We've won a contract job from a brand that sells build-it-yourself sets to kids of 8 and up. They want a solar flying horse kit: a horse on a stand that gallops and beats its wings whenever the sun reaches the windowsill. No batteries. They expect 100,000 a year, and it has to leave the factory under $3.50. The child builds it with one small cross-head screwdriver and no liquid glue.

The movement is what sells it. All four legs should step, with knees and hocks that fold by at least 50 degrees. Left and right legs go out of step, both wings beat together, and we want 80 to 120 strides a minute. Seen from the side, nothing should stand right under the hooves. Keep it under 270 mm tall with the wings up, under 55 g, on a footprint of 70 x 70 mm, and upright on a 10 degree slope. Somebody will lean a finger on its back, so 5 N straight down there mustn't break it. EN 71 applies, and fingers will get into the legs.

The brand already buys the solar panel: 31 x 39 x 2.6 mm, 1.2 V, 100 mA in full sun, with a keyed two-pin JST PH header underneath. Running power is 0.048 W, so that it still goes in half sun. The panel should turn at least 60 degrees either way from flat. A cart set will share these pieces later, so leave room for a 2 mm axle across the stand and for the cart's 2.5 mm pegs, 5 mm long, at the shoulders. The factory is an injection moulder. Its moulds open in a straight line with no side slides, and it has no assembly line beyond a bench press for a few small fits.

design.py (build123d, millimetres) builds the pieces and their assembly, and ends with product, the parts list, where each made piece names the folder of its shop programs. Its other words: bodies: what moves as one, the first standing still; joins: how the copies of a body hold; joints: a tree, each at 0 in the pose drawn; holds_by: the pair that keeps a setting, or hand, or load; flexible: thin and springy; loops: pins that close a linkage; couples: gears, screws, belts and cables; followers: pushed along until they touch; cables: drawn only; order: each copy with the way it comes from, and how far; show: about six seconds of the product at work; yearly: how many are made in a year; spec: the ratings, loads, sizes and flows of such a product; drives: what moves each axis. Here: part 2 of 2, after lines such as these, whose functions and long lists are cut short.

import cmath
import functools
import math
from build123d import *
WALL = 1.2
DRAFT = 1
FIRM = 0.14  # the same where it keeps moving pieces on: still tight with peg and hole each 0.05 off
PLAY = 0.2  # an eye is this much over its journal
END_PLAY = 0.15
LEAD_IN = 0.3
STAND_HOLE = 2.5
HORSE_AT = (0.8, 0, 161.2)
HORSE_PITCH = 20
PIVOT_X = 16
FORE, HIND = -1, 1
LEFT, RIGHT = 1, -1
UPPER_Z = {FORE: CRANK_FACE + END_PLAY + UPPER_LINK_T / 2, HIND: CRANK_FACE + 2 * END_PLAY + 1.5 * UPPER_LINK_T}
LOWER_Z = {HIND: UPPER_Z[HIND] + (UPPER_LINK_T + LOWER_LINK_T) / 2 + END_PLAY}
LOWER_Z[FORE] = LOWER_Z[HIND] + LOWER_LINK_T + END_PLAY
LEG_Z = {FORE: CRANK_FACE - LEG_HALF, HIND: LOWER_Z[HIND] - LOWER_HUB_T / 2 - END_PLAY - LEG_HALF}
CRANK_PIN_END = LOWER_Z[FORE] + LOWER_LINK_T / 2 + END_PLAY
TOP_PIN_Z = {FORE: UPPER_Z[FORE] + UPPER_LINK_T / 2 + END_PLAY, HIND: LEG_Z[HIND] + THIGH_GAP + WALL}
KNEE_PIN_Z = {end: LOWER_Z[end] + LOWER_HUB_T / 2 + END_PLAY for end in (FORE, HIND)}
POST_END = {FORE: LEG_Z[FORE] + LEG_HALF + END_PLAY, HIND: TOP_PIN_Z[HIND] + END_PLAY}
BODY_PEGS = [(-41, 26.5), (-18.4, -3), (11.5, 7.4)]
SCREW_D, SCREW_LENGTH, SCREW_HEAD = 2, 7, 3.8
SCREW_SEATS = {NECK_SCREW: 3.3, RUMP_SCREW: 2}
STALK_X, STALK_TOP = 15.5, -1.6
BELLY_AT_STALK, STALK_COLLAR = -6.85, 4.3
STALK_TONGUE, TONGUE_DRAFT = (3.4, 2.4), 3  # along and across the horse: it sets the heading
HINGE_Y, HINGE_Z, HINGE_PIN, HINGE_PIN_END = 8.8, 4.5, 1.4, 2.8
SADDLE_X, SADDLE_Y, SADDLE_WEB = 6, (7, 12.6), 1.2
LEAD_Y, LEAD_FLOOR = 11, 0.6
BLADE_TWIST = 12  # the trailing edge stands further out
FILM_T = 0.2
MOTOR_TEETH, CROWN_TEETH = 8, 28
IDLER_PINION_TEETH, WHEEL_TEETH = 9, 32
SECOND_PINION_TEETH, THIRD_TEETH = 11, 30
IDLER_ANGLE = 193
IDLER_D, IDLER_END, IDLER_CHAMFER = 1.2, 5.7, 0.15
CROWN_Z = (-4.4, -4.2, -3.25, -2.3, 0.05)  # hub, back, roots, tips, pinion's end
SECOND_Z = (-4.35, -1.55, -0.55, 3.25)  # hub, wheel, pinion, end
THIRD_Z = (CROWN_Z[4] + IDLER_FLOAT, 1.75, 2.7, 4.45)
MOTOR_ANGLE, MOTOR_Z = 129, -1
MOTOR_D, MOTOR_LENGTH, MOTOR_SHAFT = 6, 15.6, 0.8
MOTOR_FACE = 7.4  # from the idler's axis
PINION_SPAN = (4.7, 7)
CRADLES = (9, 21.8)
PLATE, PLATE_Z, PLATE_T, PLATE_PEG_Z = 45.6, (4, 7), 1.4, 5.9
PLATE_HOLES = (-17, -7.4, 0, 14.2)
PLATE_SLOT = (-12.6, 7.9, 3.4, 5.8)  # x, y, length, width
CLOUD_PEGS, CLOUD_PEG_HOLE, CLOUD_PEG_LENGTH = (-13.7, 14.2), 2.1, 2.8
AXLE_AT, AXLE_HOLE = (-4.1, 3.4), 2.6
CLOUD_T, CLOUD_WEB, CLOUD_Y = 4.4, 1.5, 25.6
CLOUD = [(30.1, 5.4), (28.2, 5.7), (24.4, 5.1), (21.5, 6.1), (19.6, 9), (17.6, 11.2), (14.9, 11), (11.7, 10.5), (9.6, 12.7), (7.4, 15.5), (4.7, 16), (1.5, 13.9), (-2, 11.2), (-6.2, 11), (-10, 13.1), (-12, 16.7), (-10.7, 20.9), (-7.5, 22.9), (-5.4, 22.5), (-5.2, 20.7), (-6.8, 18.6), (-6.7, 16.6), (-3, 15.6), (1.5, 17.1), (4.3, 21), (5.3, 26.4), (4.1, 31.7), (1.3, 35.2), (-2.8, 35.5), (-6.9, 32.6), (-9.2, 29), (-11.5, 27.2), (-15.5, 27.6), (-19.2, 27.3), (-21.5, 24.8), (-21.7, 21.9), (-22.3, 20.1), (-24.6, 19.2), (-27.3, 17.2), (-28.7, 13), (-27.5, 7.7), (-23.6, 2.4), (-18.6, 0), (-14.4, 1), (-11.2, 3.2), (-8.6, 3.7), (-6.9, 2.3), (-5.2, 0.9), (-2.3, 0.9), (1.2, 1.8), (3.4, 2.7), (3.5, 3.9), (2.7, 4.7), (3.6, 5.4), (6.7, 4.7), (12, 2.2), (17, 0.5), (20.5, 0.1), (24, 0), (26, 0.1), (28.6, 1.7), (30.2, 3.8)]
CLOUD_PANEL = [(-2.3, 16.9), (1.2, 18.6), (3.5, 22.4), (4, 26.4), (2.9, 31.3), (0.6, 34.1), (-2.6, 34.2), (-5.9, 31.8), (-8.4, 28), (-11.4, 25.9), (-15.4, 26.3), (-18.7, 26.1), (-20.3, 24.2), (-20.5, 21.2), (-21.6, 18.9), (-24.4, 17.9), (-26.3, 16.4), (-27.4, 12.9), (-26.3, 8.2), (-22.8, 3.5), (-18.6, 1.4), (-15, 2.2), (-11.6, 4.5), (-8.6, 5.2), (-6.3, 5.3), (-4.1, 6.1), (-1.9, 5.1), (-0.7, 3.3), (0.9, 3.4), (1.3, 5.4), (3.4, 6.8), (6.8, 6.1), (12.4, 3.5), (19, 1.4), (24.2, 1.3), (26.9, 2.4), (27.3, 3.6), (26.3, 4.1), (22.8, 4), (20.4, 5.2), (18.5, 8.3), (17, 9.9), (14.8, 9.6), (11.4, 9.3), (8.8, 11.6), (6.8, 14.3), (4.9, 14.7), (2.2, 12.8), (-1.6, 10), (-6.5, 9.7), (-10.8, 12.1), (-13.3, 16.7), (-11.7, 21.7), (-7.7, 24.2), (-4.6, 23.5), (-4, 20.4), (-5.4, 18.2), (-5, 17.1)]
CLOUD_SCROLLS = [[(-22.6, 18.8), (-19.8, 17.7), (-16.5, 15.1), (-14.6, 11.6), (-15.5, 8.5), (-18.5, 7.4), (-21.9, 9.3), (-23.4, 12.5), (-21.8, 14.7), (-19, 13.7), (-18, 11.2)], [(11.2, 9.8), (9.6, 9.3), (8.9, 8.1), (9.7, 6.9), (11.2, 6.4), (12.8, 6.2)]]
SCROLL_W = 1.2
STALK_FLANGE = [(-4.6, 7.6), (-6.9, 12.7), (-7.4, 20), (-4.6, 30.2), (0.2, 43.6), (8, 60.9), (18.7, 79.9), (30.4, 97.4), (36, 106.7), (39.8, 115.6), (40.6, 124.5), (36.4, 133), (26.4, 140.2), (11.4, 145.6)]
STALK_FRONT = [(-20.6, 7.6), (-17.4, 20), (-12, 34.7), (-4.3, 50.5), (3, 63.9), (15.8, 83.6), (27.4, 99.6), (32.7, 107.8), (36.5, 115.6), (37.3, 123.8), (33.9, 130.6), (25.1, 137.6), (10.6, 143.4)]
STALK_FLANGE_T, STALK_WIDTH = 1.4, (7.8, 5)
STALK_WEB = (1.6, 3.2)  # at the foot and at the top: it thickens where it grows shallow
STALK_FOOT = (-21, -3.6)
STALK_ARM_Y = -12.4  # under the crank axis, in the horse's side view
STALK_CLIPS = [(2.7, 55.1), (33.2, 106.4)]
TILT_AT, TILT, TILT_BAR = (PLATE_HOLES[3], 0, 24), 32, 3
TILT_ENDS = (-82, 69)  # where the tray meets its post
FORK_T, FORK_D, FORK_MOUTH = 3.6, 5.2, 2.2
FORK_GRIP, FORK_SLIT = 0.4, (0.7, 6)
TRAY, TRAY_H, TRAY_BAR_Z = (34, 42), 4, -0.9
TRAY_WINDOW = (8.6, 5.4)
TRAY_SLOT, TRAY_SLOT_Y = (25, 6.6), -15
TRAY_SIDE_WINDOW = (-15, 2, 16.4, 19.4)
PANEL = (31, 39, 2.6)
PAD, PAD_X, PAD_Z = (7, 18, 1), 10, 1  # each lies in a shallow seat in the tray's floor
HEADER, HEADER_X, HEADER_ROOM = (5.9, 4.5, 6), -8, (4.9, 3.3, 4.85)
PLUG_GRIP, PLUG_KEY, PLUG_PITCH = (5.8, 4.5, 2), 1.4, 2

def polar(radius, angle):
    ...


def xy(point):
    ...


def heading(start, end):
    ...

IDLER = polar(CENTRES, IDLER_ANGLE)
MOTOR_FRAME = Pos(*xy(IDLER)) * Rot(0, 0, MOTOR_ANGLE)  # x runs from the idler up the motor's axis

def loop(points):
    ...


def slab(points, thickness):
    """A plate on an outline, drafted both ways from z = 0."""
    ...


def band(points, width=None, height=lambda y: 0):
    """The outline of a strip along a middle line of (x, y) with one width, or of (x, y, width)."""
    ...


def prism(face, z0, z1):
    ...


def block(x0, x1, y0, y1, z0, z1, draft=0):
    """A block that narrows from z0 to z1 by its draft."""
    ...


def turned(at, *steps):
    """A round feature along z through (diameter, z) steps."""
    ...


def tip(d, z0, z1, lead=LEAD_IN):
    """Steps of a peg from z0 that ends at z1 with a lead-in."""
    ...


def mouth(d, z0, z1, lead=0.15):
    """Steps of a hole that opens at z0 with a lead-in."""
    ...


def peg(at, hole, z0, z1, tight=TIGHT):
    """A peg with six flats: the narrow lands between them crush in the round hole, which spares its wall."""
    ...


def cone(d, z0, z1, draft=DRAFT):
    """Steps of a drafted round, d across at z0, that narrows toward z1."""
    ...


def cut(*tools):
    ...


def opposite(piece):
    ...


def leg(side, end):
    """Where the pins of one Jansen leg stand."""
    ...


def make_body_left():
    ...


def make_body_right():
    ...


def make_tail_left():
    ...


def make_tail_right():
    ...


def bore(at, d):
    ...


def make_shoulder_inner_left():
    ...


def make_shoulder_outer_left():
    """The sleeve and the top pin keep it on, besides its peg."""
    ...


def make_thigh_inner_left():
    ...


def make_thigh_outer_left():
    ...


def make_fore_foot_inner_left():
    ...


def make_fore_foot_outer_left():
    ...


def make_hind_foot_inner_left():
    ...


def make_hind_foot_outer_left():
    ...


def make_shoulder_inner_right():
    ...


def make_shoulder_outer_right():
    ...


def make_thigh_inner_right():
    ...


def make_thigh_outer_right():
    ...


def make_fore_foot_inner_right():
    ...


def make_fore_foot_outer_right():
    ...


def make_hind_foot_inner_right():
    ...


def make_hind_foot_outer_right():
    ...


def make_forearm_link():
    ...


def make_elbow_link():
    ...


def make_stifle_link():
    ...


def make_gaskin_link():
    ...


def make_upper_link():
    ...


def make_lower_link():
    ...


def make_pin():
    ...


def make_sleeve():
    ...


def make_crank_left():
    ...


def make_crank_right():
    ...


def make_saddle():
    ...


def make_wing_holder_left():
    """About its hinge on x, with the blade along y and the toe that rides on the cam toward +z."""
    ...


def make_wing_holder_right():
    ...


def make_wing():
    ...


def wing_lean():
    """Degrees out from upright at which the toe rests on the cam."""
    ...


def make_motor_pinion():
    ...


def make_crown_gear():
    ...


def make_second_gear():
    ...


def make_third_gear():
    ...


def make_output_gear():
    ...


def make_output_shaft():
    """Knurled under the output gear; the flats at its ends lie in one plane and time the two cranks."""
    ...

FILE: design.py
def make_idler_shaft():
    with BuildPart() as shaft:
        Cylinder(IDLER_D / 2, 2 * IDLER_END - 0.1)
        chamfer(shaft.edges().filter_by(GeomType.CIRCLE), IDLER_CHAMFER)
    return shaft.part


def make_motor():
    """A 6 mm coreless motor; its shaft points to -z from the front face."""
    with BuildPart() as can:
        add(turned((0, 0), (MOTOR_D - 0.4, 0), (MOTOR_D, 0.2), (MOTOR_D, MOTOR_LENGTH)))
        cut(turned((0, 0), (MOTOR_SHAFT + 0.04, 0), (MOTOR_SHAFT + 0.04, 1.5), (MOTOR_D - 1.3, 1.5), (MOTOR_D - 1.3, MOTOR_LENGTH - 3)))
    return can.part


def make_motor_rotor():
    with BuildPart() as rotor:
        add(turned((0, 0), *tip(MOTOR_SHAFT, 1.6, PINION_SPAN[0] - MOTOR_FACE, 0.1)[::-1], (MOTOR_D - 1.6, 1.6), (MOTOR_D - 1.6, MOTOR_LENGTH - 3.1)))
    return rotor.part


def make_screw():
    """Pan-head tapping screw with a cross recess."""
    with BuildPart() as screw:
        add(turned((0, 0), (0.4, -SCREW_LENGTH), (SCREW_D, 1.6 - SCREW_LENGTH), (SCREW_D, 0), (SCREW_HEAD, 0), (SCREW_HEAD, 0.95), (2.6, 1.65)))
        cut(block(-1, 1, -0.25, 0.25, 0.7, 2), block(-0.25, 0.25, -1, 1, 0.7, 2))
    return screw.part


# Stand


def make_base_plate():
    low, top = PLATE_Z
    under = top - PLATE_T
    with BuildPart() as plate:
        with BuildSketch(Plane.XY.offset(low)) as outline:
            Rectangle(PLATE, PLATE)
            fillet(outline.vertices().group_by(Axis.X)[-1], 2)
        extrude(amount=top - low)
        fillet(plate.edges().group_by(Axis.Z)[-1], 0.4)
        with BuildSketch(Plane.XY.offset(low)):
            RectangleRounded(PLATE - 2 * WALL, PLATE - 2 * WALL, 0.9)
        extrude(amount=under - low, taper=DRAFT, mode=Mode.SUBTRACT)
        for x in PLATE_HOLES:
            add(turned((x, 0), *cone(STAND_HOLE + 2.2, under, low - 1)))
            cut(turned((x, 0), *mouth(STAND_HOLE, top, low - 1)))
        # Slots with their lips, and notches for an axle, serve the kit's other builds
        x, y, length, width = PLATE_SLOT
        for way in (1, -1):
            add(block(x - length / 2 - WALL, x + length / 2 + WALL, way * y - width / 2 + 0.6, way * y + width / 2 - 0.6, under, low, DRAFT))
            add(block(-PLATE / 2 + WALL / 2, x - length / 2 - WALL / 2, way * y - 0.5, way * y + 0.5, under, low, DRAFT))
            cut(block(x - length / 2, x + length / 2, way * y - width / 2, way * y + width / 2, low - 1, top + 1))
            add([peg((0, 0), CLOUD_PEG_HOLE, PLATE / 2 - 0.6, PLATE / 2 + CLOUD_PEG_LENGTH).moved(Pos(along, 0, PLATE_PEG_Z) * Rot(way * 90, 0, 0)) for along in CLOUD_PEGS])
        cut(turned((0, 0), (AXLE_HOLE - 0.4, -PLATE), (AXLE_HOLE - 0.4, PLATE)).moved(Pos(AXLE_AT[0], 0, AXLE_AT[1]) * Rot(90, 0, 0)))
    return plate.part


def make_cloud_left():
    """In the stand's side view, with a rim and scrolls on both faces and its sockets toward -z."""
    with BuildPart() as cloud:
        add(slab(CLOUD, CLOUD_T))
        recess = loop(CLOUD_PANEL).cut(*(Face(band(scroll, SCROLL_W)) for scroll in CLOUD_SCROLLS))
        cut(*(prism(recess, way * CLOUD_WEB / 2, way * CLOUD_T) for way in (1, -1)))
        face = PLATE / 2 - CLOUD_Y
        for x in CLOUD_PEGS:
            add(turned((x, PLATE_PEG_Z), *cone(CLOUD_PEG_HOLE + 2.2, 0, face)))
            add(turned((x, PLATE_PEG_Z), *cone(CLOUD_PEG_HOLE + 2.2, 0, CLOUD_WEB / 2 + 0.6)))
            cut(turned((x, PLATE_PEG_Z), *mouth(CLOUD_PEG_HOLE, face, face + CLOUD_PEG_LENGTH + 0.2)))
        cut(bore(AXLE_AT, AXLE_HOLE))
    return cloud.part


def make_cloud_right():
    return opposite(make_cloud_left())


def make_stalk():
    """In the stand's side view: a web with a tapering flange behind it."""
    top = STALK_FLANGE[-1][1]
    width = lambda y: (STALK_WIDTH[0] + (STALK_WIDTH[1] - STALK_WIDTH[0]) * y / top) / 2
    upright, belly = Rot(-90, 0, 0), Pos(HORSE_AT[0], HORSE_AT[2]) * Rot(0, 0, -HORSE_PITCH) * Pos(STALK_X, 0)
    with BuildPart() as stalk:
        add(Solid.make_loft([band(STALK_FLANGE, STALK_FLANGE_T), band(STALK_FLANGE, STALK_FLANGE_T - 0.15, width)], True))
        with BuildSketch():
            with BuildLine():
                Spline(*STALK_FLANGE)
                Spline(*STALK_FRONT)
                Line(STALK_FLANGE[0], STALK_FRONT[0])
                Line(STALK_FLANGE[-1], STALK_FRONT[-1])
            make_face()
        web = extrude(amount=STALK_WEB[1], dir=(0, 0, 1), mode=Mode.PRIVATE)
        add(split(web, Plane((0, 0, STALK_WEB[0] / 2), z_dir=(0, (STALK_WEB[0] - STALK_WEB[1]) / 2, top)), Keep.BOTTOM, mode=Mode.PRIVATE))
        add(block(*STALK_FOOT, PLATE_Z[1], PLATE_Z[1] + 1.5, 0, STALK_WIDTH[0] / 2 + 0.1, 0.6))
        add([turned(at, *tip(1.2, 0, 2.9)) for at in STALK_CLIPS])
        # The tongue is tight fore and aft only, so that it doesn't part the body's halves
        length = (STALK_TONGUE[0] + FIRM) / 2
        with BuildSketch(mode=Mode.PRIVATE) as outline:
            with Locations((0, (BELLY_AT_STALK + STALK_TOP - 1) / 2)):
                Rectangle(2 * length, STALK_TOP - BELLY_AT_STALK + 1)
            chamfer(outline.vertices().group_by(Axis.Y)[-1], LEAD_IN)
        add(extrude(outline.sketch, STALK_TONGUE[1] / 2, taper=TONGUE_DRAFT, mode=Mode.PRIVATE).moved(belly))
        mirror(about=Plane.XY)
        add([peg((0, 0), STAND_HOLE, PLATE_Z[1] + 0.5, PLATE_Z[0] - 1).moved(Pos(x, 0) * upright) for x in PLATE_HOLES[:2]])
        add(turned((0, 0), (STALK_COLLAR, STALK_ARM_Y - 1.2), (STALK_COLLAR, BELLY_AT_STALK)).moved(belly * upright))
    return stalk.part


def make_panel_post():
    """In the stand's side view, about the bar that its fork grips."""
    foot = PLATE_Z[1] - TILT_AT[2]
    # The jaws are moulded closer than the bar, and spring apart on it
    with BuildSketch() as jaws:
        for way, mode in ((1, Mode.ADD), (-1, Mode.INTERSECT)):
            with Locations((way * FORK_GRIP / 2, 0)):
                Circle(TILT_BAR / 2, mode=mode)
    with BuildPart() as post:
        with BuildSketch():
            Circle(FORK_D / 2)
            with Locations((0, foot / 2 + 1)):
                Rectangle(3, -foot - 2)
            add(jaws.sketch, mode=Mode.SUBTRACT)
            SlotOverall(2 * FORK_SLIT[1], FORK_SLIT[0], rotation=90, mode=Mode.SUBTRACT)
            Polygon((-FORK_MOUTH / 2, 0), (FORK_MOUTH / 2, 0), (FORK_MOUTH / 2, 1), (2, 3), (-2, 3), (-FORK_MOUTH / 2, 1), align=None, mode=Mode.SUBTRACT)
            with Locations((0, 3.3)):
                Rectangle(FORK_D, 3, mode=Mode.SUBTRACT)
        extrude(amount=FORK_T / 2)
        add(block(-2.2, 2.2, foot, foot + 4, 0, 2.1, DRAFT))
        cut(block(-1.1, 1.1, foot + 1.1, foot + 2.9, 0.7, 3))
        mirror(about=Plane.XY)
        add(peg((0, 0), STAND_HOLE, foot + 0.5, foot - 4).moved(Rot(-90, 0, 0)))
        add(turned((0, 0), *tip(2.2, 2, 6)).moved(Pos(0, foot + 2) * Rot(0, 90, 0)))  # side peg for the kit's other builds
    return post.part


def tray_window(z0, z1):
    length, width = TRAY_WINDOW
    return block(-length / 2, length / 2, -width / 2, width / 2, z0, z1)


def make_panel_tray():
    """With the underside of its floor on z = 0."""
    length, width = TRAY
    with BuildPart() as tray:
        with BuildSketch(Plane.XY.offset(TRAY_H)):
            RectangleRounded(length, width, 1.4)
        extrude(amount=-TRAY_H, taper=2)
        with BuildSketch(Plane.XY.offset(TRAY_H)):
            RectangleRounded(length - 2 * WALL, width - 2 * WALL, 0.4)
        extrude(amount=WALL - TRAY_H, taper=2, mode=Mode.SUBTRACT)
        with BuildSketch():
            with Locations((0, TRAY_SLOT_Y)):
                SlotOverall(*TRAY_SLOT)
        extrude(amount=WALL, mode=Mode.SUBTRACT)
        with BuildSketch(Plane.XY.offset(PAD_Z)):
            with GridLocations(2 * PAD_X, 0, 2, 1):
                RectangleRounded(PAD[0] + 0.6, PAD[1] + 0.6, 1.3)
        extrude(amount=WALL - PAD_Z, mode=Mode.SUBTRACT)
        cut(tray_window(0, WALL), block(*TRAY_SIDE_WINDOW, 0, WALL))
        for way in (1, -1):
            y = way * (TRAY_WINDOW[1] / 2 + 0.8)
            add(block(-2.4, 2.4, y - 0.8, y + 0.8, 0, TRAY_BAR_Z - TILT_BAR / 2 - 0.4, 2))
            add(block(-TILT_BAR / 2 - 0.5, TILT_BAR / 2 + 0.5, *sorted((way * (FORK_T / 2 + END_PLAY), y)), 0, TRAY_BAR_Z - TILT_BAR / 2 - 0.2))
        add(turned((0, 0), (TILT_BAR, -TRAY_WINDOW[1] / 2), (TILT_BAR, TRAY_WINDOW[1] / 2)).moved(Pos(0, 0, TRAY_BAR_Z) * Rot(90, 0, 0)))
        add(block(-3.5, 3.5, -width / 2 + 0.4, -width / 2 + 1.8, 0, -2.2, 6))  # tab beside the header
    return tray.part


def make_sponge_pad():
    with BuildPart() as pad:
        with BuildSketch():
            RectangleRounded(*PAD[:2], 1)
        extrude(amount=PAD[2])
    return pad.part


def make_solar_panel():
    with BuildPart() as panel:
        Box(*PANEL, align=(Align.CENTER, Align.CENTER, Align.MIN))
        fillet(panel.edges().group_by(Axis.Z)[-1], 0.8)
        # The header's one slotted wall takes the plug's key
        with Locations((HEADER_X, TRAY_SLOT_Y, -HEADER[2])):
            Box(*HEADER, align=(Align.CENTER, Align.CENTER, Align.MIN))
            Box(*HEADER_ROOM, align=(Align.CENTER, Align.CENTER, Align.MIN), mode=Mode.SUBTRACT)
            Box(PLUG_KEY + PLAY, HEADER[1], HEADER_ROOM[2], align=(Align.CENTER, Align.MAX, Align.MIN), mode=Mode.SUBTRACT)
    return panel.part


def make_plug():
    length, width, depth = HEADER_ROOM
    with BuildPart() as plug:
        Box(length + 0.02, width + 0.02, depth - 0.1, align=(Align.CENTER, Align.CENTER, Align.MIN))
        chamfer(plug.edges().group_by(Axis.Z)[-1], LEAD_IN)
        Box(PLUG_KEY, HEADER[1] / 2, depth - 0.6, align=(Align.CENTER, Align.MAX, Align.MIN))
        Box(*PLUG_GRIP, align=(Align.CENTER, Align.CENTER, Align.MAX))
    return plug.part


# Places

SIDE_VIEW = Rot(90, 0, 0)
HORSE = Pos(*HORSE_AT) * Rot(0, HORSE_PITCH, 0) * SIDE_VIEW
TRAY_FRAME = Pos(*TILT_AT) * Rot(0, TILT, 0) * Pos(0, 0, -TRAY_BAR_Z)
PANEL_FRAME = TRAY_FRAME * Pos(0, 0, PAD_Z + PAD[2])
PLUG_FRAME = PANEL_FRAME * Pos(HEADER_X, TRAY_SLOT_Y, -HEADER[2])
MOTOR = HORSE * MOTOR_FRAME * Pos(MOTOR_FACE, 0, MOTOR_Z) * Rot(0, 90, 0)
SIDES, ENDS = {LEFT: "left", RIGHT: "right"}, {FORE: "fore", HIND: "hind"}
LEGS = [(side, end) for side in SIDES for end in ENDS]


def on_horse(at, z=0, angle=0, flip=False):
    return HORSE * Pos(*xy(at), z) * Rot(0, 0, angle) * Rot(180 * flip, 0, 0)


def between(side, end, start, stop, z, flip=False):
    pins = leg(side, end)
    return on_horse(pins[start], side * z, heading(pins[start], pins[stop]), flip)


def upper_leg(side, end):
    return between(side, end, "pivot", "top", LEG_Z[end]) * Rot(0, 0, -90)


def foot(side, end):
    return between(side, end, "knee", "heel", LEG_Z[end]) * Rot(0, 0, 180 * (end == FORE))


def holder(side):
    return HORSE * Pos(0, HINGE_Y, side * HINGE_Z) * Rot(side * wing_lean(), 0, 0)


def pin_places(side):
    """Crank, fore top, hind top, knee, hock, hip."""
    fore, hind = leg(side, FORE), leg(side, HIND)
    seats = [(fore["crank"], CRANK_PIN_END), (fore["top"], TOP_PIN_Z[FORE]), (hind["top"], TOP_PIN_Z[HIND]), (fore["knee"], KNEE_PIN_Z[FORE]), (hind["knee"], KNEE_PIN_Z[HIND]), (hind["pivot"], POST_END[HIND])]
    return [on_horse(at, side * z, flip=side == RIGHT) for at, z in seats]


if __name__ == "__main__":
    pad, wing, pin, sleeve, screw = make_sponge_pad(), make_wing(), make_pin(), make_sleeve(), make_screw()
    forearm, elbow, stifle, gaskin = make_forearm_link(), make_elbow_link(), make_stifle_link(), make_gaskin_link()
    upper_link, lower_link = make_upper_link(), make_lower_link()
    assembly = Compound(children=[
        Pos() * make_base_plate(),  # Base plate-1
        Pos(0, -CLOUD_Y, 0) * SIDE_VIEW * make_cloud_left(),  # Cloud left-1
        Pos(0, CLOUD_Y, 0) * SIDE_VIEW * make_cloud_right(),  # Cloud right-1
        SIDE_VIEW * make_stalk(),  # Stalk-1
        Pos(*TILT_AT) * SIDE_VIEW * make_panel_post(),  # Panel post-1
        TRAY_FRAME * make_panel_tray(),  # Panel tray-1
        *[TRAY_FRAME * Pos(x, 0, PAD_Z) * pad for x in (-PAD_X, PAD_X)],  # Sponge pad
        PANEL_FRAME * make_solar_panel(),  # Solar panel-1
        PLUG_FRAME * make_plug(),  # Plug-1
        HORSE * make_body_left(),  # Body left-1
        HORSE * make_body_right(),  # Body right-1
        *[on_horse(at, -seat, flip=True) * screw for at, seat in SCREW_SEATS.items()],  # Screw
        HORSE * make_tail_left(),  # Tail left-1
        HORSE * make_tail_right(),  # Tail right-1
        MOTOR * make_motor(),  # Motor-1
        MOTOR * make_motor_rotor(),  # Motor rotor-1
        MOTOR * Pos(0, 0, PINION_SPAN[0] - MOTOR_FACE) * make_motor_pinion(),  # Motor pinion-1
        on_horse(IDLER) * make_idler_shaft(),  # Idler shaft-1
        on_horse(IDLER, angle=IDLER_ANGLE - 180) * make_crown_gear(),  # Crown gear-1
        on_horse(0j, angle=IDLER_ANGLE) * make_second_gear(),  # Second gear-1
        on_horse(IDLER, angle=IDLER_ANGLE - 180) * make_third_gear(),  # Third gear-1
        on_horse(0j, angle=IDLER_ANGLE) * make_output_gear(),  # Output gear-1
        HORSE * make_output_shaft(),  # Output shaft-1
        HORSE * make_crank_left(),  # Crank left-1
        HORSE * make_crank_right(),  # Crank right-1
        HORSE * make_saddle(),  # Saddle-1
        holder(LEFT) * make_wing_holder_left(),  # Wing holder left-1
        holder(RIGHT) * make_wing_holder_right(),  # Wing holder right-1
        holder(LEFT) * Rot(0, -BLADE_TWIST, 0) * Pos(0, 0, -WALL / 2 - FILM_T) * wing,  # Wing-1
        holder(RIGHT) * Rot(0, BLADE_TWIST, 0) * Pos(0, 0, WALL / 2) * wing,  # Wing-2
        upper_leg(LEFT, FORE) * make_shoulder_inner_left(),  # Shoulder inner left-1
        upper_leg(LEFT, FORE) * make_shoulder_outer_left(),  # Shoulder outer left-1
        upper_leg(RIGHT, FORE) * make_shoulder_inner_right(),  # Shoulder inner right-1
        upper_leg(RIGHT, FORE) * make_shoulder_outer_right(),  # Shoulder outer right-1
        upper_leg(LEFT, HIND) * make_thigh_inner_left(),  # Thigh inner left-1
        upper_leg(LEFT, HIND) * make_thigh_outer_left(),  # Thigh outer left-1
        upper_leg(RIGHT, HIND) * make_thigh_inner_right(),  # Thigh inner right-1
        upper_leg(RIGHT, HIND) * make_thigh_outer_right(),  # Thigh outer right-1
        foot(LEFT, FORE) * make_fore_foot_inner_left(),  # Fore foot inner left-1
        foot(LEFT, FORE) * make_fore_foot_outer_left(),  # Fore foot outer left-1
        foot(RIGHT, FORE) * make_fore_foot_inner_right(),  # Fore foot inner right-1
        foot(RIGHT, FORE) * make_fore_foot_outer_right(),  # Fore foot outer right-1
        foot(LEFT, HIND) * make_hind_foot_inner_left(),  # Hind foot inner left-1
        foot(LEFT, HIND) * make_hind_foot_outer_left(),  # Hind foot outer left-1
        foot(RIGHT, HIND) * make_hind_foot_inner_right(),  # Hind foot inner right-1
        foot(RIGHT, HIND) * make_hind_foot_outer_right(),  # Hind foot outer right-1
        *[between(side, FORE, "arm", "heel", LEG_Z[FORE]) * forearm for side in SIDES],  # Forearm link
        *[between(side, FORE, "pivot", "knee", LEG_Z[FORE]) * elbow for side in SIDES],  # Elbow link
        *[between(side, HIND, "arm", "heel", LEG_Z[HIND]) * gaskin for side in SIDES],  # Gaskin link
        *[between(side, HIND, "pivot", "knee", LEG_Z[HIND]) * stifle for side in SIDES],  # Stifle link
        *[between(side, end, "crank", "top", UPPER_Z[end], end == HIND) * upper_link for side, end in LEGS],  # Upper link
        *[between(side, end, "crank", "knee", LOWER_Z[end], end == HIND) * lower_link for side, end in LEGS],  # Lower link
        *[place * pin for side in SIDES for place in pin_places(side)],  # Pin
        *[on_horse((-PIVOT_X, 0), side * POST_END[FORE], flip=side == RIGHT) * sleeve for side in SIDES],  # Sleeve
    ])


WHITE, BLUE = "#f0f0e8 plastic", "#1f5fdc plastic"
LEG_PLATES = [f"{part} {half} {side}" for part in ("Shoulder", "Thigh", "Fore foot", "Hind foot") for half in ("inner", "outer") for side in SIDES.values()]
PAIRED = [f"{part} {side}" for part in ("Body", "Tail", "Crank", "Wing holder") for side in SIDES.values()]
MOTOR_NAME = "coreless DC motor 6 x 15.6, 1.2 V 40 mA, with leads"


def made(material, finish, *names):
    return {name: {"folder": name.lower().replace(" ", "_"), "material": material, "finish": finish} for name in names}


def world(at, z=0):
    return tuple((HORSE * Pos(*xy(at), z)).position)


def way(x, y, z):
    return tuple(round(v, 6) for v in Vector(world((x, y), z)) - Vector(HORSE_AT))


def hinge(name, on, moves, at, z, **more):
    return {"name": name, "type": "hinge", "on": on, "moves": moves, "at": world(at, z), "axis": way(0, 0, 1), **more}


def leg_copies(side, end):
    """Copy names of one leg."""
    flank, pair, count = SIDES[side], 1 + (side == RIGHT), 1 + LEGS.index((side, end))
    upper, lower, rocker, coupler = ("Shoulder", "Fore foot", "Elbow link", "Forearm link") if end == FORE else ("Thigh", "Hind foot", "Stifle link", "Gaskin link")
    pins = [f"Pin-{6 * (pair - 1) + k}" for k in range(1, 7)]
    return {
        "inner": f"{upper} inner {flank}-1", "outer": f"{upper} outer {flank}-1", "foot inner": f"{lower} inner {flank}-1", "foot outer": f"{lower} outer {flank}-1",
        "rocker": f"{rocker}-{pair}", "coupler": f"{coupler}-{pair}", "upper link": f"Upper link-{count}", "lower link": f"Lower link-{count}",
        "crank pin": pins[0], "top pin": pins[1 + (end == HIND)], "knee pin": pins[3 + (end == HIND)], "keeper": f"Sleeve-{pair}" if end == FORE else pins[5],
    }


def put(copy, direction, travel):
    return {"put": [copy], "from": direction, "travel": travel}


bodies, joins, joints, loops, leg_steps = {}, [], [], [], []
for side, end in LEGS:
    name, copy, pins, z = f"{SIDES[side]} {ENDS[end]}", leg_copies(side, end), leg(side, end), side * LEG_Z[end]
    bodies |= {f"{name} upper leg": [copy["inner"], copy["outer"], copy["top pin"]], f"{name} foot": [copy["foot inner"], copy["foot outer"], copy["knee pin"]]}
    bodies |= {f"{name} {link}": [copy[link]] for link in ("rocker", "coupler", "upper link", "lower link")}
    joins += [[a, b, "press"] for a, b in ((copy["outer"], copy["inner"]), (copy["top pin"], copy["inner"]), (copy["foot outer"], copy["foot inner"]), (copy["knee pin"], copy["foot outer"]), (copy["keeper"], f"Body {SIDES[side]}-1"))]
    joints += [
        hinge(f"{SIDES[side]} {'shoulder' if end == FORE else 'hip'}", "frame", f"{name} upper leg", pins["pivot"], z),
        hinge(f"{name} rocker", "frame", f"{name} rocker", pins["pivot"], z),
        hinge(f"{name} upper link", "crank", f"{name} upper link", pins["crank"], side * UPPER_Z[end]),
        hinge(f"{name} lower link", "crank", f"{name} lower link", pins["crank"], side * LOWER_Z[end]),
        hinge(f"{name} coupler", f"{name} upper leg", f"{name} coupler", pins["arm"], z),
        hinge(f"{SIDES[side]} {'knee' if end == FORE else 'hock'}", f"{name} rocker", f"{name} foot", pins["knee"], z),
    ]
    closing = (("upper link", "upper leg", "top", side * UPPER_Z[end]), ("lower link", "foot", "knee", side * LOWER_Z[end]), ("coupler", "foot", "heel", z))
    loops += [{"between": [f"{name} {a}", f"{name} {b}"], "at": world(pins[at], level), "axis": way(0, 0, 1)} for a, b, at, level in closing]

for side in SIDES:
    out, fore, hind = way(0, 0, side), leg_copies(side, FORE), leg_copies(side, HIND)
    leg_steps.append(put(f"Crank {SIDES[side]}-1", out, 12))
    for end, copy in ((FORE, fore), (HIND, hind)):
        group = f"{SIDES[side]} {ENDS[end]} lower leg"
        leg_steps.append({"group": group, "steps": [{"put": [copy["foot inner"]]}, *(put(copy[part], out, 8) for part in ("rocker", "coupler", "foot outer"))]})
        leg_steps += [put(part, out, 16) for part in (copy["inner"], f"@{group}", *((copy["outer"], copy["upper link"])[::-end]))]
    leg_steps += [put(part, out, 12) for part in (hind["lower link"], fore["lower link"], fore["crank pin"], *(copy[part] for copy in (fore, hind) for part in ("top pin", "knee pin", "keeper")))]

LEAD_D, REIN_D = 0.7, 0.9


def lead(side, loop_down):
    """From the motor through the saddle's right slot, round a boss of the left half that takes any pull, over the rump and down the stalk to the plug."""
    back, layer = MOTOR_FACE + MOTOR_LENGTH, side * (LEAD_D + 0.1) / 2
    on_motor = lambda along, across: IDLER + polar(1, MOTOR_ANGLE) * complex(along, across)
    horse = [(on_motor(*xy(complex(back, -2.7) + polar(2.4, angle))), MOTOR_Z + side * 0.8 + (90 - angle) / 120) for angle in range(90, -91, -45)]
    in_slot = layer - LEAD_FLOOR - LEAD_D - 0.1
    horse += [(on_motor(CRADLES[1] - 5, -5.2), 0.9 + layer), ((-9.5, LEAD_Y + 0.2), in_slot + 0.5), *(((x, LEAD_Y), in_slot) for x in (-SADDLE_X, 0, 4.5)), ((6.6, 10.8), in_slot), ((8.4, 9.6), layer - 0.5)]
    horse += [(complex(*BODY_PEGS[2]) + polar(2.35, angle), 0.9 + layer + (angle > 180) * 0.4) for angle in range(180, 420, 45)]
    horse += [((10.4, 10.2), 0.4 + side * 0.5), ((9.2, 12.3), side * 0.5), ((10.6, 14.3), side * 0.7)]
    horse += [((13.6, 14.2), side * 1.8), ((18, 12.9), side * 2.9), ((23.6, 9.6), side * 3), ((25.8, 3.4), side * 3), ((27.5, -5), side * 3)]
    stand = [(35, -side * 3.4, 135), (38.4, -side * 2.9, 123), (38, -side * 1.9, 114.5), (34.1, -side * 1.8, 106), (28.3, -side * 1.8, 97.4), (17.2, -side * 1.7, 79.9), (9.3, -side * 1.65, 66), (3.8, -side * 1.6, 54.7), (-1.6, -side * 2.2, 43.6), *loop_down]
    tail = [tuple((PLUG_FRAME * Pos(-side * PLUG_PITCH / 2, 0, -PLUG_GRIP[2] - out)).position) for out in (2.5, 0)]
    return {"d": LEAD_D, "finish": "black plastic", "through": [*(["frame", world(*p)] for p in horse), *(["frame", p] for p in stand), *(["panel", p] for p in tail)]}


def rein():
    # Its ends are knotted together inside the muzzle
    half = [((-44.9, 18.2), 0.5), ((-44.2, 16), 0.6), ((-42.4, 14.2), 3.2), ((-37, 14), 6), ((-28, 14.4), 6.3), ((-19, 14.6), 6.4), ((-11, 15), 6.4), ((-7.6, 15.2), 3.6)]
    return {"d": REIN_D, "finish": "#2a1e1a cord", "through": [["frame", world(at, z)] for at, z in (*half, ((-6.9, 15.3), 0), *((at, -z) for at, z in half[::-1]))]}


UP, OUT, FROM_RIGHT = (0, 0, 1), way(0, 0, LEFT), way(0, 0, RIGHT)
TRAY_UP = (math.sin(math.radians(TILT)), 0, math.cos(math.radians(TILT)))
MOTOR_AXIS = way(*xy(polar(1, MOTOR_ANGLE)), 0)

product = {
    "name": "Solar flying horse kit",
    "yearly": 100000,
    "pieces": {
        **made("ABS", BLUE, "Base plate", "Cloud left", "Cloud right", "Stalk", "Panel tray", "Saddle", "Upper link", "Lower link"),
        **made("ABS", WHITE, *PAIRED, *LEG_PLATES, "Forearm link", "Elbow link", "Stifle link", "Gaskin link", "Pin", "Sleeve"),
        # Only the two thin jaws of the post spring; its foot is stiff
        "Panel post": made("ABS", BLUE, "Panel post")["Panel post"] | {"flexible": True},
        **made("acetal (POM)", "white plastic", "Motor pinion", "Crown gear", "Second gear", "Third gear", "Output gear"),
        **made("cold-heading steel C10C", "steel", "Output shaft", "Idler shaft"),
        **made("PET", "white plastic", "Wing"),
        **made("foam", "white foam", "Sponge pad"),
        "Motor": {"bought": MOTOR_NAME, "finish": "steel", "material": "steel", "grams": 1.7},
        "Motor rotor": {"bought": MOTOR_NAME, "finish": "steel", "material": "steel", "grams": 0.3},
        "Solar panel": {"bought": "solar panel 1.2 V 100 mA, epoxy, with JST PH 2-pin header", "finish": "#1c1d22 plastic", "material": "FR4", "grams": 6},
        "Plug": {"bought": "JST PHR-2 keyed 2-pin plug, crimped on the leads", "finish": "black plastic", "material": "PA6", "grams": 0.1},
        "Screw": {"bought": f"TAPPING {SCREW_D}x{SCREW_LENGTH}"},
    },
    "bodies": {
        "frame": ["Base plate-1"],
        "crank": ["Output shaft-1", "Output gear-1", "Crank left-1", "Crank right-1", "Pin-1", "Pin-7"],
        "third gear": ["Third gear-1"],
        "second gear": ["Second gear-1"],
        "crown gear": ["Crown gear-1"],
        "rotor": ["Motor rotor-1", "Motor pinion-1"],
        "left wing": ["Wing holder left-1", "Wing-1"],
        "right wing": ["Wing holder right-1", "Wing-2"],
        "panel": ["Panel tray-1", "Sponge pad-1", "Sponge pad-2", "Solar panel-1", "Plug-1"],
        **bodies,
    },

    "joins": [
        *([copy, "Base plate-1", "press"] for copy in ("Cloud left-1", "Cloud right-1", "Stalk-1", "Panel post-1")),
        # The pads are double-sided foam tape
        *([f"Sponge pad-{k}", copy, "glue"] for k in (1, 2) for copy in ("Panel tray-1", "Solar panel-1")),
        ["Plug-1", "Solar panel-1", "press"],
        ["Body left-1", "Body right-1", "press"],
        ["Idler shaft-1", "Body left-1", "press"],
        ["Tail left-1", "Tail right-1", "press"],
        *(["Stalk-1", f"Body {side}-1", "press"] for side in SIDES.values()),
        # The screws close the cradle's ribs on the motor
        *(["Motor-1", f"Body {side}-1", "press"] for side in SIDES.values()),
        ["Motor pinion-1", "Motor rotor-1", "press"],
        *([copy, "Output shaft-1", "press"] for copy in ("Output gear-1", "Crank left-1", "Crank right-1")),
        ["Pin-1", "Crank left-1", "press"],
        ["Pin-7", "Crank right-1", "press"],
        # The wings are stuck on with double-sided tape
        ["Wing-1", "Wing holder left-1", "glue"],
        ["Wing-2", "Wing holder right-1", "glue"],
        *joins,
    ],
    "joints": [
        hinge("crank", "frame", "crank", 0j, 0),
        hinge("third gear", "frame", "third gear", IDLER, THIRD_Z[2]),
        hinge("second gear", "frame", "second gear", 0j, SECOND_Z[2]),
        hinge("crown gear", "frame", "crown gear", IDLER, CROWN_Z[2]),
        {"name": "rotor", "type": "hinge", "on": "frame", "moves": "rotor", "at": tuple(MOTOR.position), "axis": MOTOR_AXIS},
        # From the saddle's stop to the heel of the cam; the cam swings each wing through 40 degrees
        *({"name": f"{SIDES[side]} wing", "type": "hinge", "on": "frame", "moves": f"{SIDES[side]} wing", "at": world((0, HINGE_Y), side * HINGE_Z), "axis": way(side, 0, 0), "range": [-24, 23]} for side in SIDES),
        {"name": "panel tilt", "type": "hinge", "on": "frame", "moves": "panel", "at": TILT_AT, "axis": (0, 1, 0), "range": [end - TILT for end in TILT_ENDS], "holds_by": ["Panel post-1", "Panel tray-1"]},
        # The loops bound the legs' hinges: shoulder 38, hip 34, knee 80 and hock 62 degrees
        *joints,
    ],
    "loops": loops,
    "couples": [
        {"follows": "third gear", "drive": "crank", "ratio": -WHEEL_TEETH / IDLER_PINION_TEETH, "between": ["Third gear-1", "Output gear-1"]},
        {"follows": "second gear", "drive": "third gear", "ratio": -THIRD_TEETH / SECOND_PINION_TEETH, "between": ["Second gear-1", "Third gear-1"]},
        {"follows": "crown gear", "drive": "second gear", "ratio": -WHEEL_TEETH / IDLER_PINION_TEETH, "between": ["Crown gear-1", "Second gear-1"]},
        {"follows": "rotor", "drive": "crown gear", "ratio": CROWN_TEETH / MOTOR_TEETH, "between": ["Motor pinion-1", "Crown gear-1"]},
    ],
    "followers": [{"joint": f"{side} wing", "between": [f"Wing holder {side}-1", f"Crank {side}-1"], "toward": 1} for side in SIDES.values()],
    # An estimated 12,000 rpm and 0.015 mN m (0.045 at stall) through 121:1 at 55%
    "drives": [{"joint": "crank", "by": ["Motor-1", "Motor rotor-1"], "rated": 0.001, "peak": 0.003, "speed": 600, "brake": False}],
    # One rail: the solar panel, 1.2 V and 100 mA, feeds the motor (40 mA) by its two leads. Shade stops it; there is no switch or board.
    # The snail cams run one way only; the keyed plug (2 A) fixes the polarity, and so that way.
    # Both leads are of one length; their loops follow the tray's front edge through its whole tilt.
    "cables": [
        lead(LEFT, [(-3.6, -4.6, 36), (-3, -6, 26), (0.4, -4.6, 17.4), (4, -4.8, 11.8), (4.4, -9.6, 11.6), (1.4, -14, 17)]),
        lead(RIGHT, [(-5, 4.6, 34), (-3.4, 4.4, 24), (-1.6, -1, 16), (-0.2, -7.6, 12), (1, -13.6, 14.4)]),
        rein(),
    ],
    "order": [
        {"group": "motor", "steps": [{"put": ["Motor-1", "Motor rotor-1"]}, put("Motor pinion-1", [-v for v in MOTOR_AXIS], 5)]},
        {"group": "output", "steps": [{"put": ["Output shaft-1"]}, put("Output gear-1", OUT, 10)]},
        {"group": "tail", "steps": [{"put": ["Tail right-1"]}, put("Tail left-1", OUT, 5)]},
        {"group": "wing root", "steps": [{"put": ["Saddle-1"]}, put("Wing holder left-1", OUT, 10)]},
        # The left half lies open side up, and each loose gear drops onto a shaft that already stands in it.
        # The leads and the rein are laid in after the saddle, before the right wing's holder bridges their slot
        {"group": "horse", "steps": [
            {"put": ["Body left-1"]},
            *(put(copy, FROM_RIGHT, 26) for copy in ("Idler shaft-1", "@output", "Third gear-1", "Second gear-1", "@motor", "Crown gear-1", "@tail", "@wing root", "Wing holder right-1", "Body right-1")),
            *(put(f"Screw-{k}", FROM_RIGHT, 10) for k in (1, 2)),
            *leg_steps,
            *(put(f"Wing-{k}", way(0, math.sin(math.radians(wing_lean())), -side * math.cos(math.radians(wing_lean()))), 3) for k, side in enumerate(SIDES, 1)),
            # The stalk is pushed home by its collar here, and by its foot into the base, so that neither push passes its bend
            put("Stalk-1", way(0, -1, 0), 8),
        ]},
        {"group": "solar module", "steps": [{"put": ["Panel tray-1"]}, *(put(copy, TRAY_UP, 10) for copy in ("Sponge pad-1", "Sponge pad-2", "Solar panel-1"))]},
        {"put": ["Base plate-1"]},
        put("Cloud left-1", (0, -1, 0), 8),
        put("Cloud right-1", (0, 1, 0), 8),
        put("Panel post-1", UP, 8),
        put("@solar module", UP, 10),
        put("@horse", UP, 5),
        put("Plug-1", [-v for v in TRAY_UP], 6),
    ],
    "show": [{"move": {"panel tilt": -15}, "seconds": 1}, {"move": {"crank": 1440}, "seconds": 5, "steady": True}],
    "spec": {"grams": 46, "size": [None, None, 235], "volts": 1.2, "watts": 0.048, "loads": [{"joint": "crank", "newton_metres": 0.003}]},
}
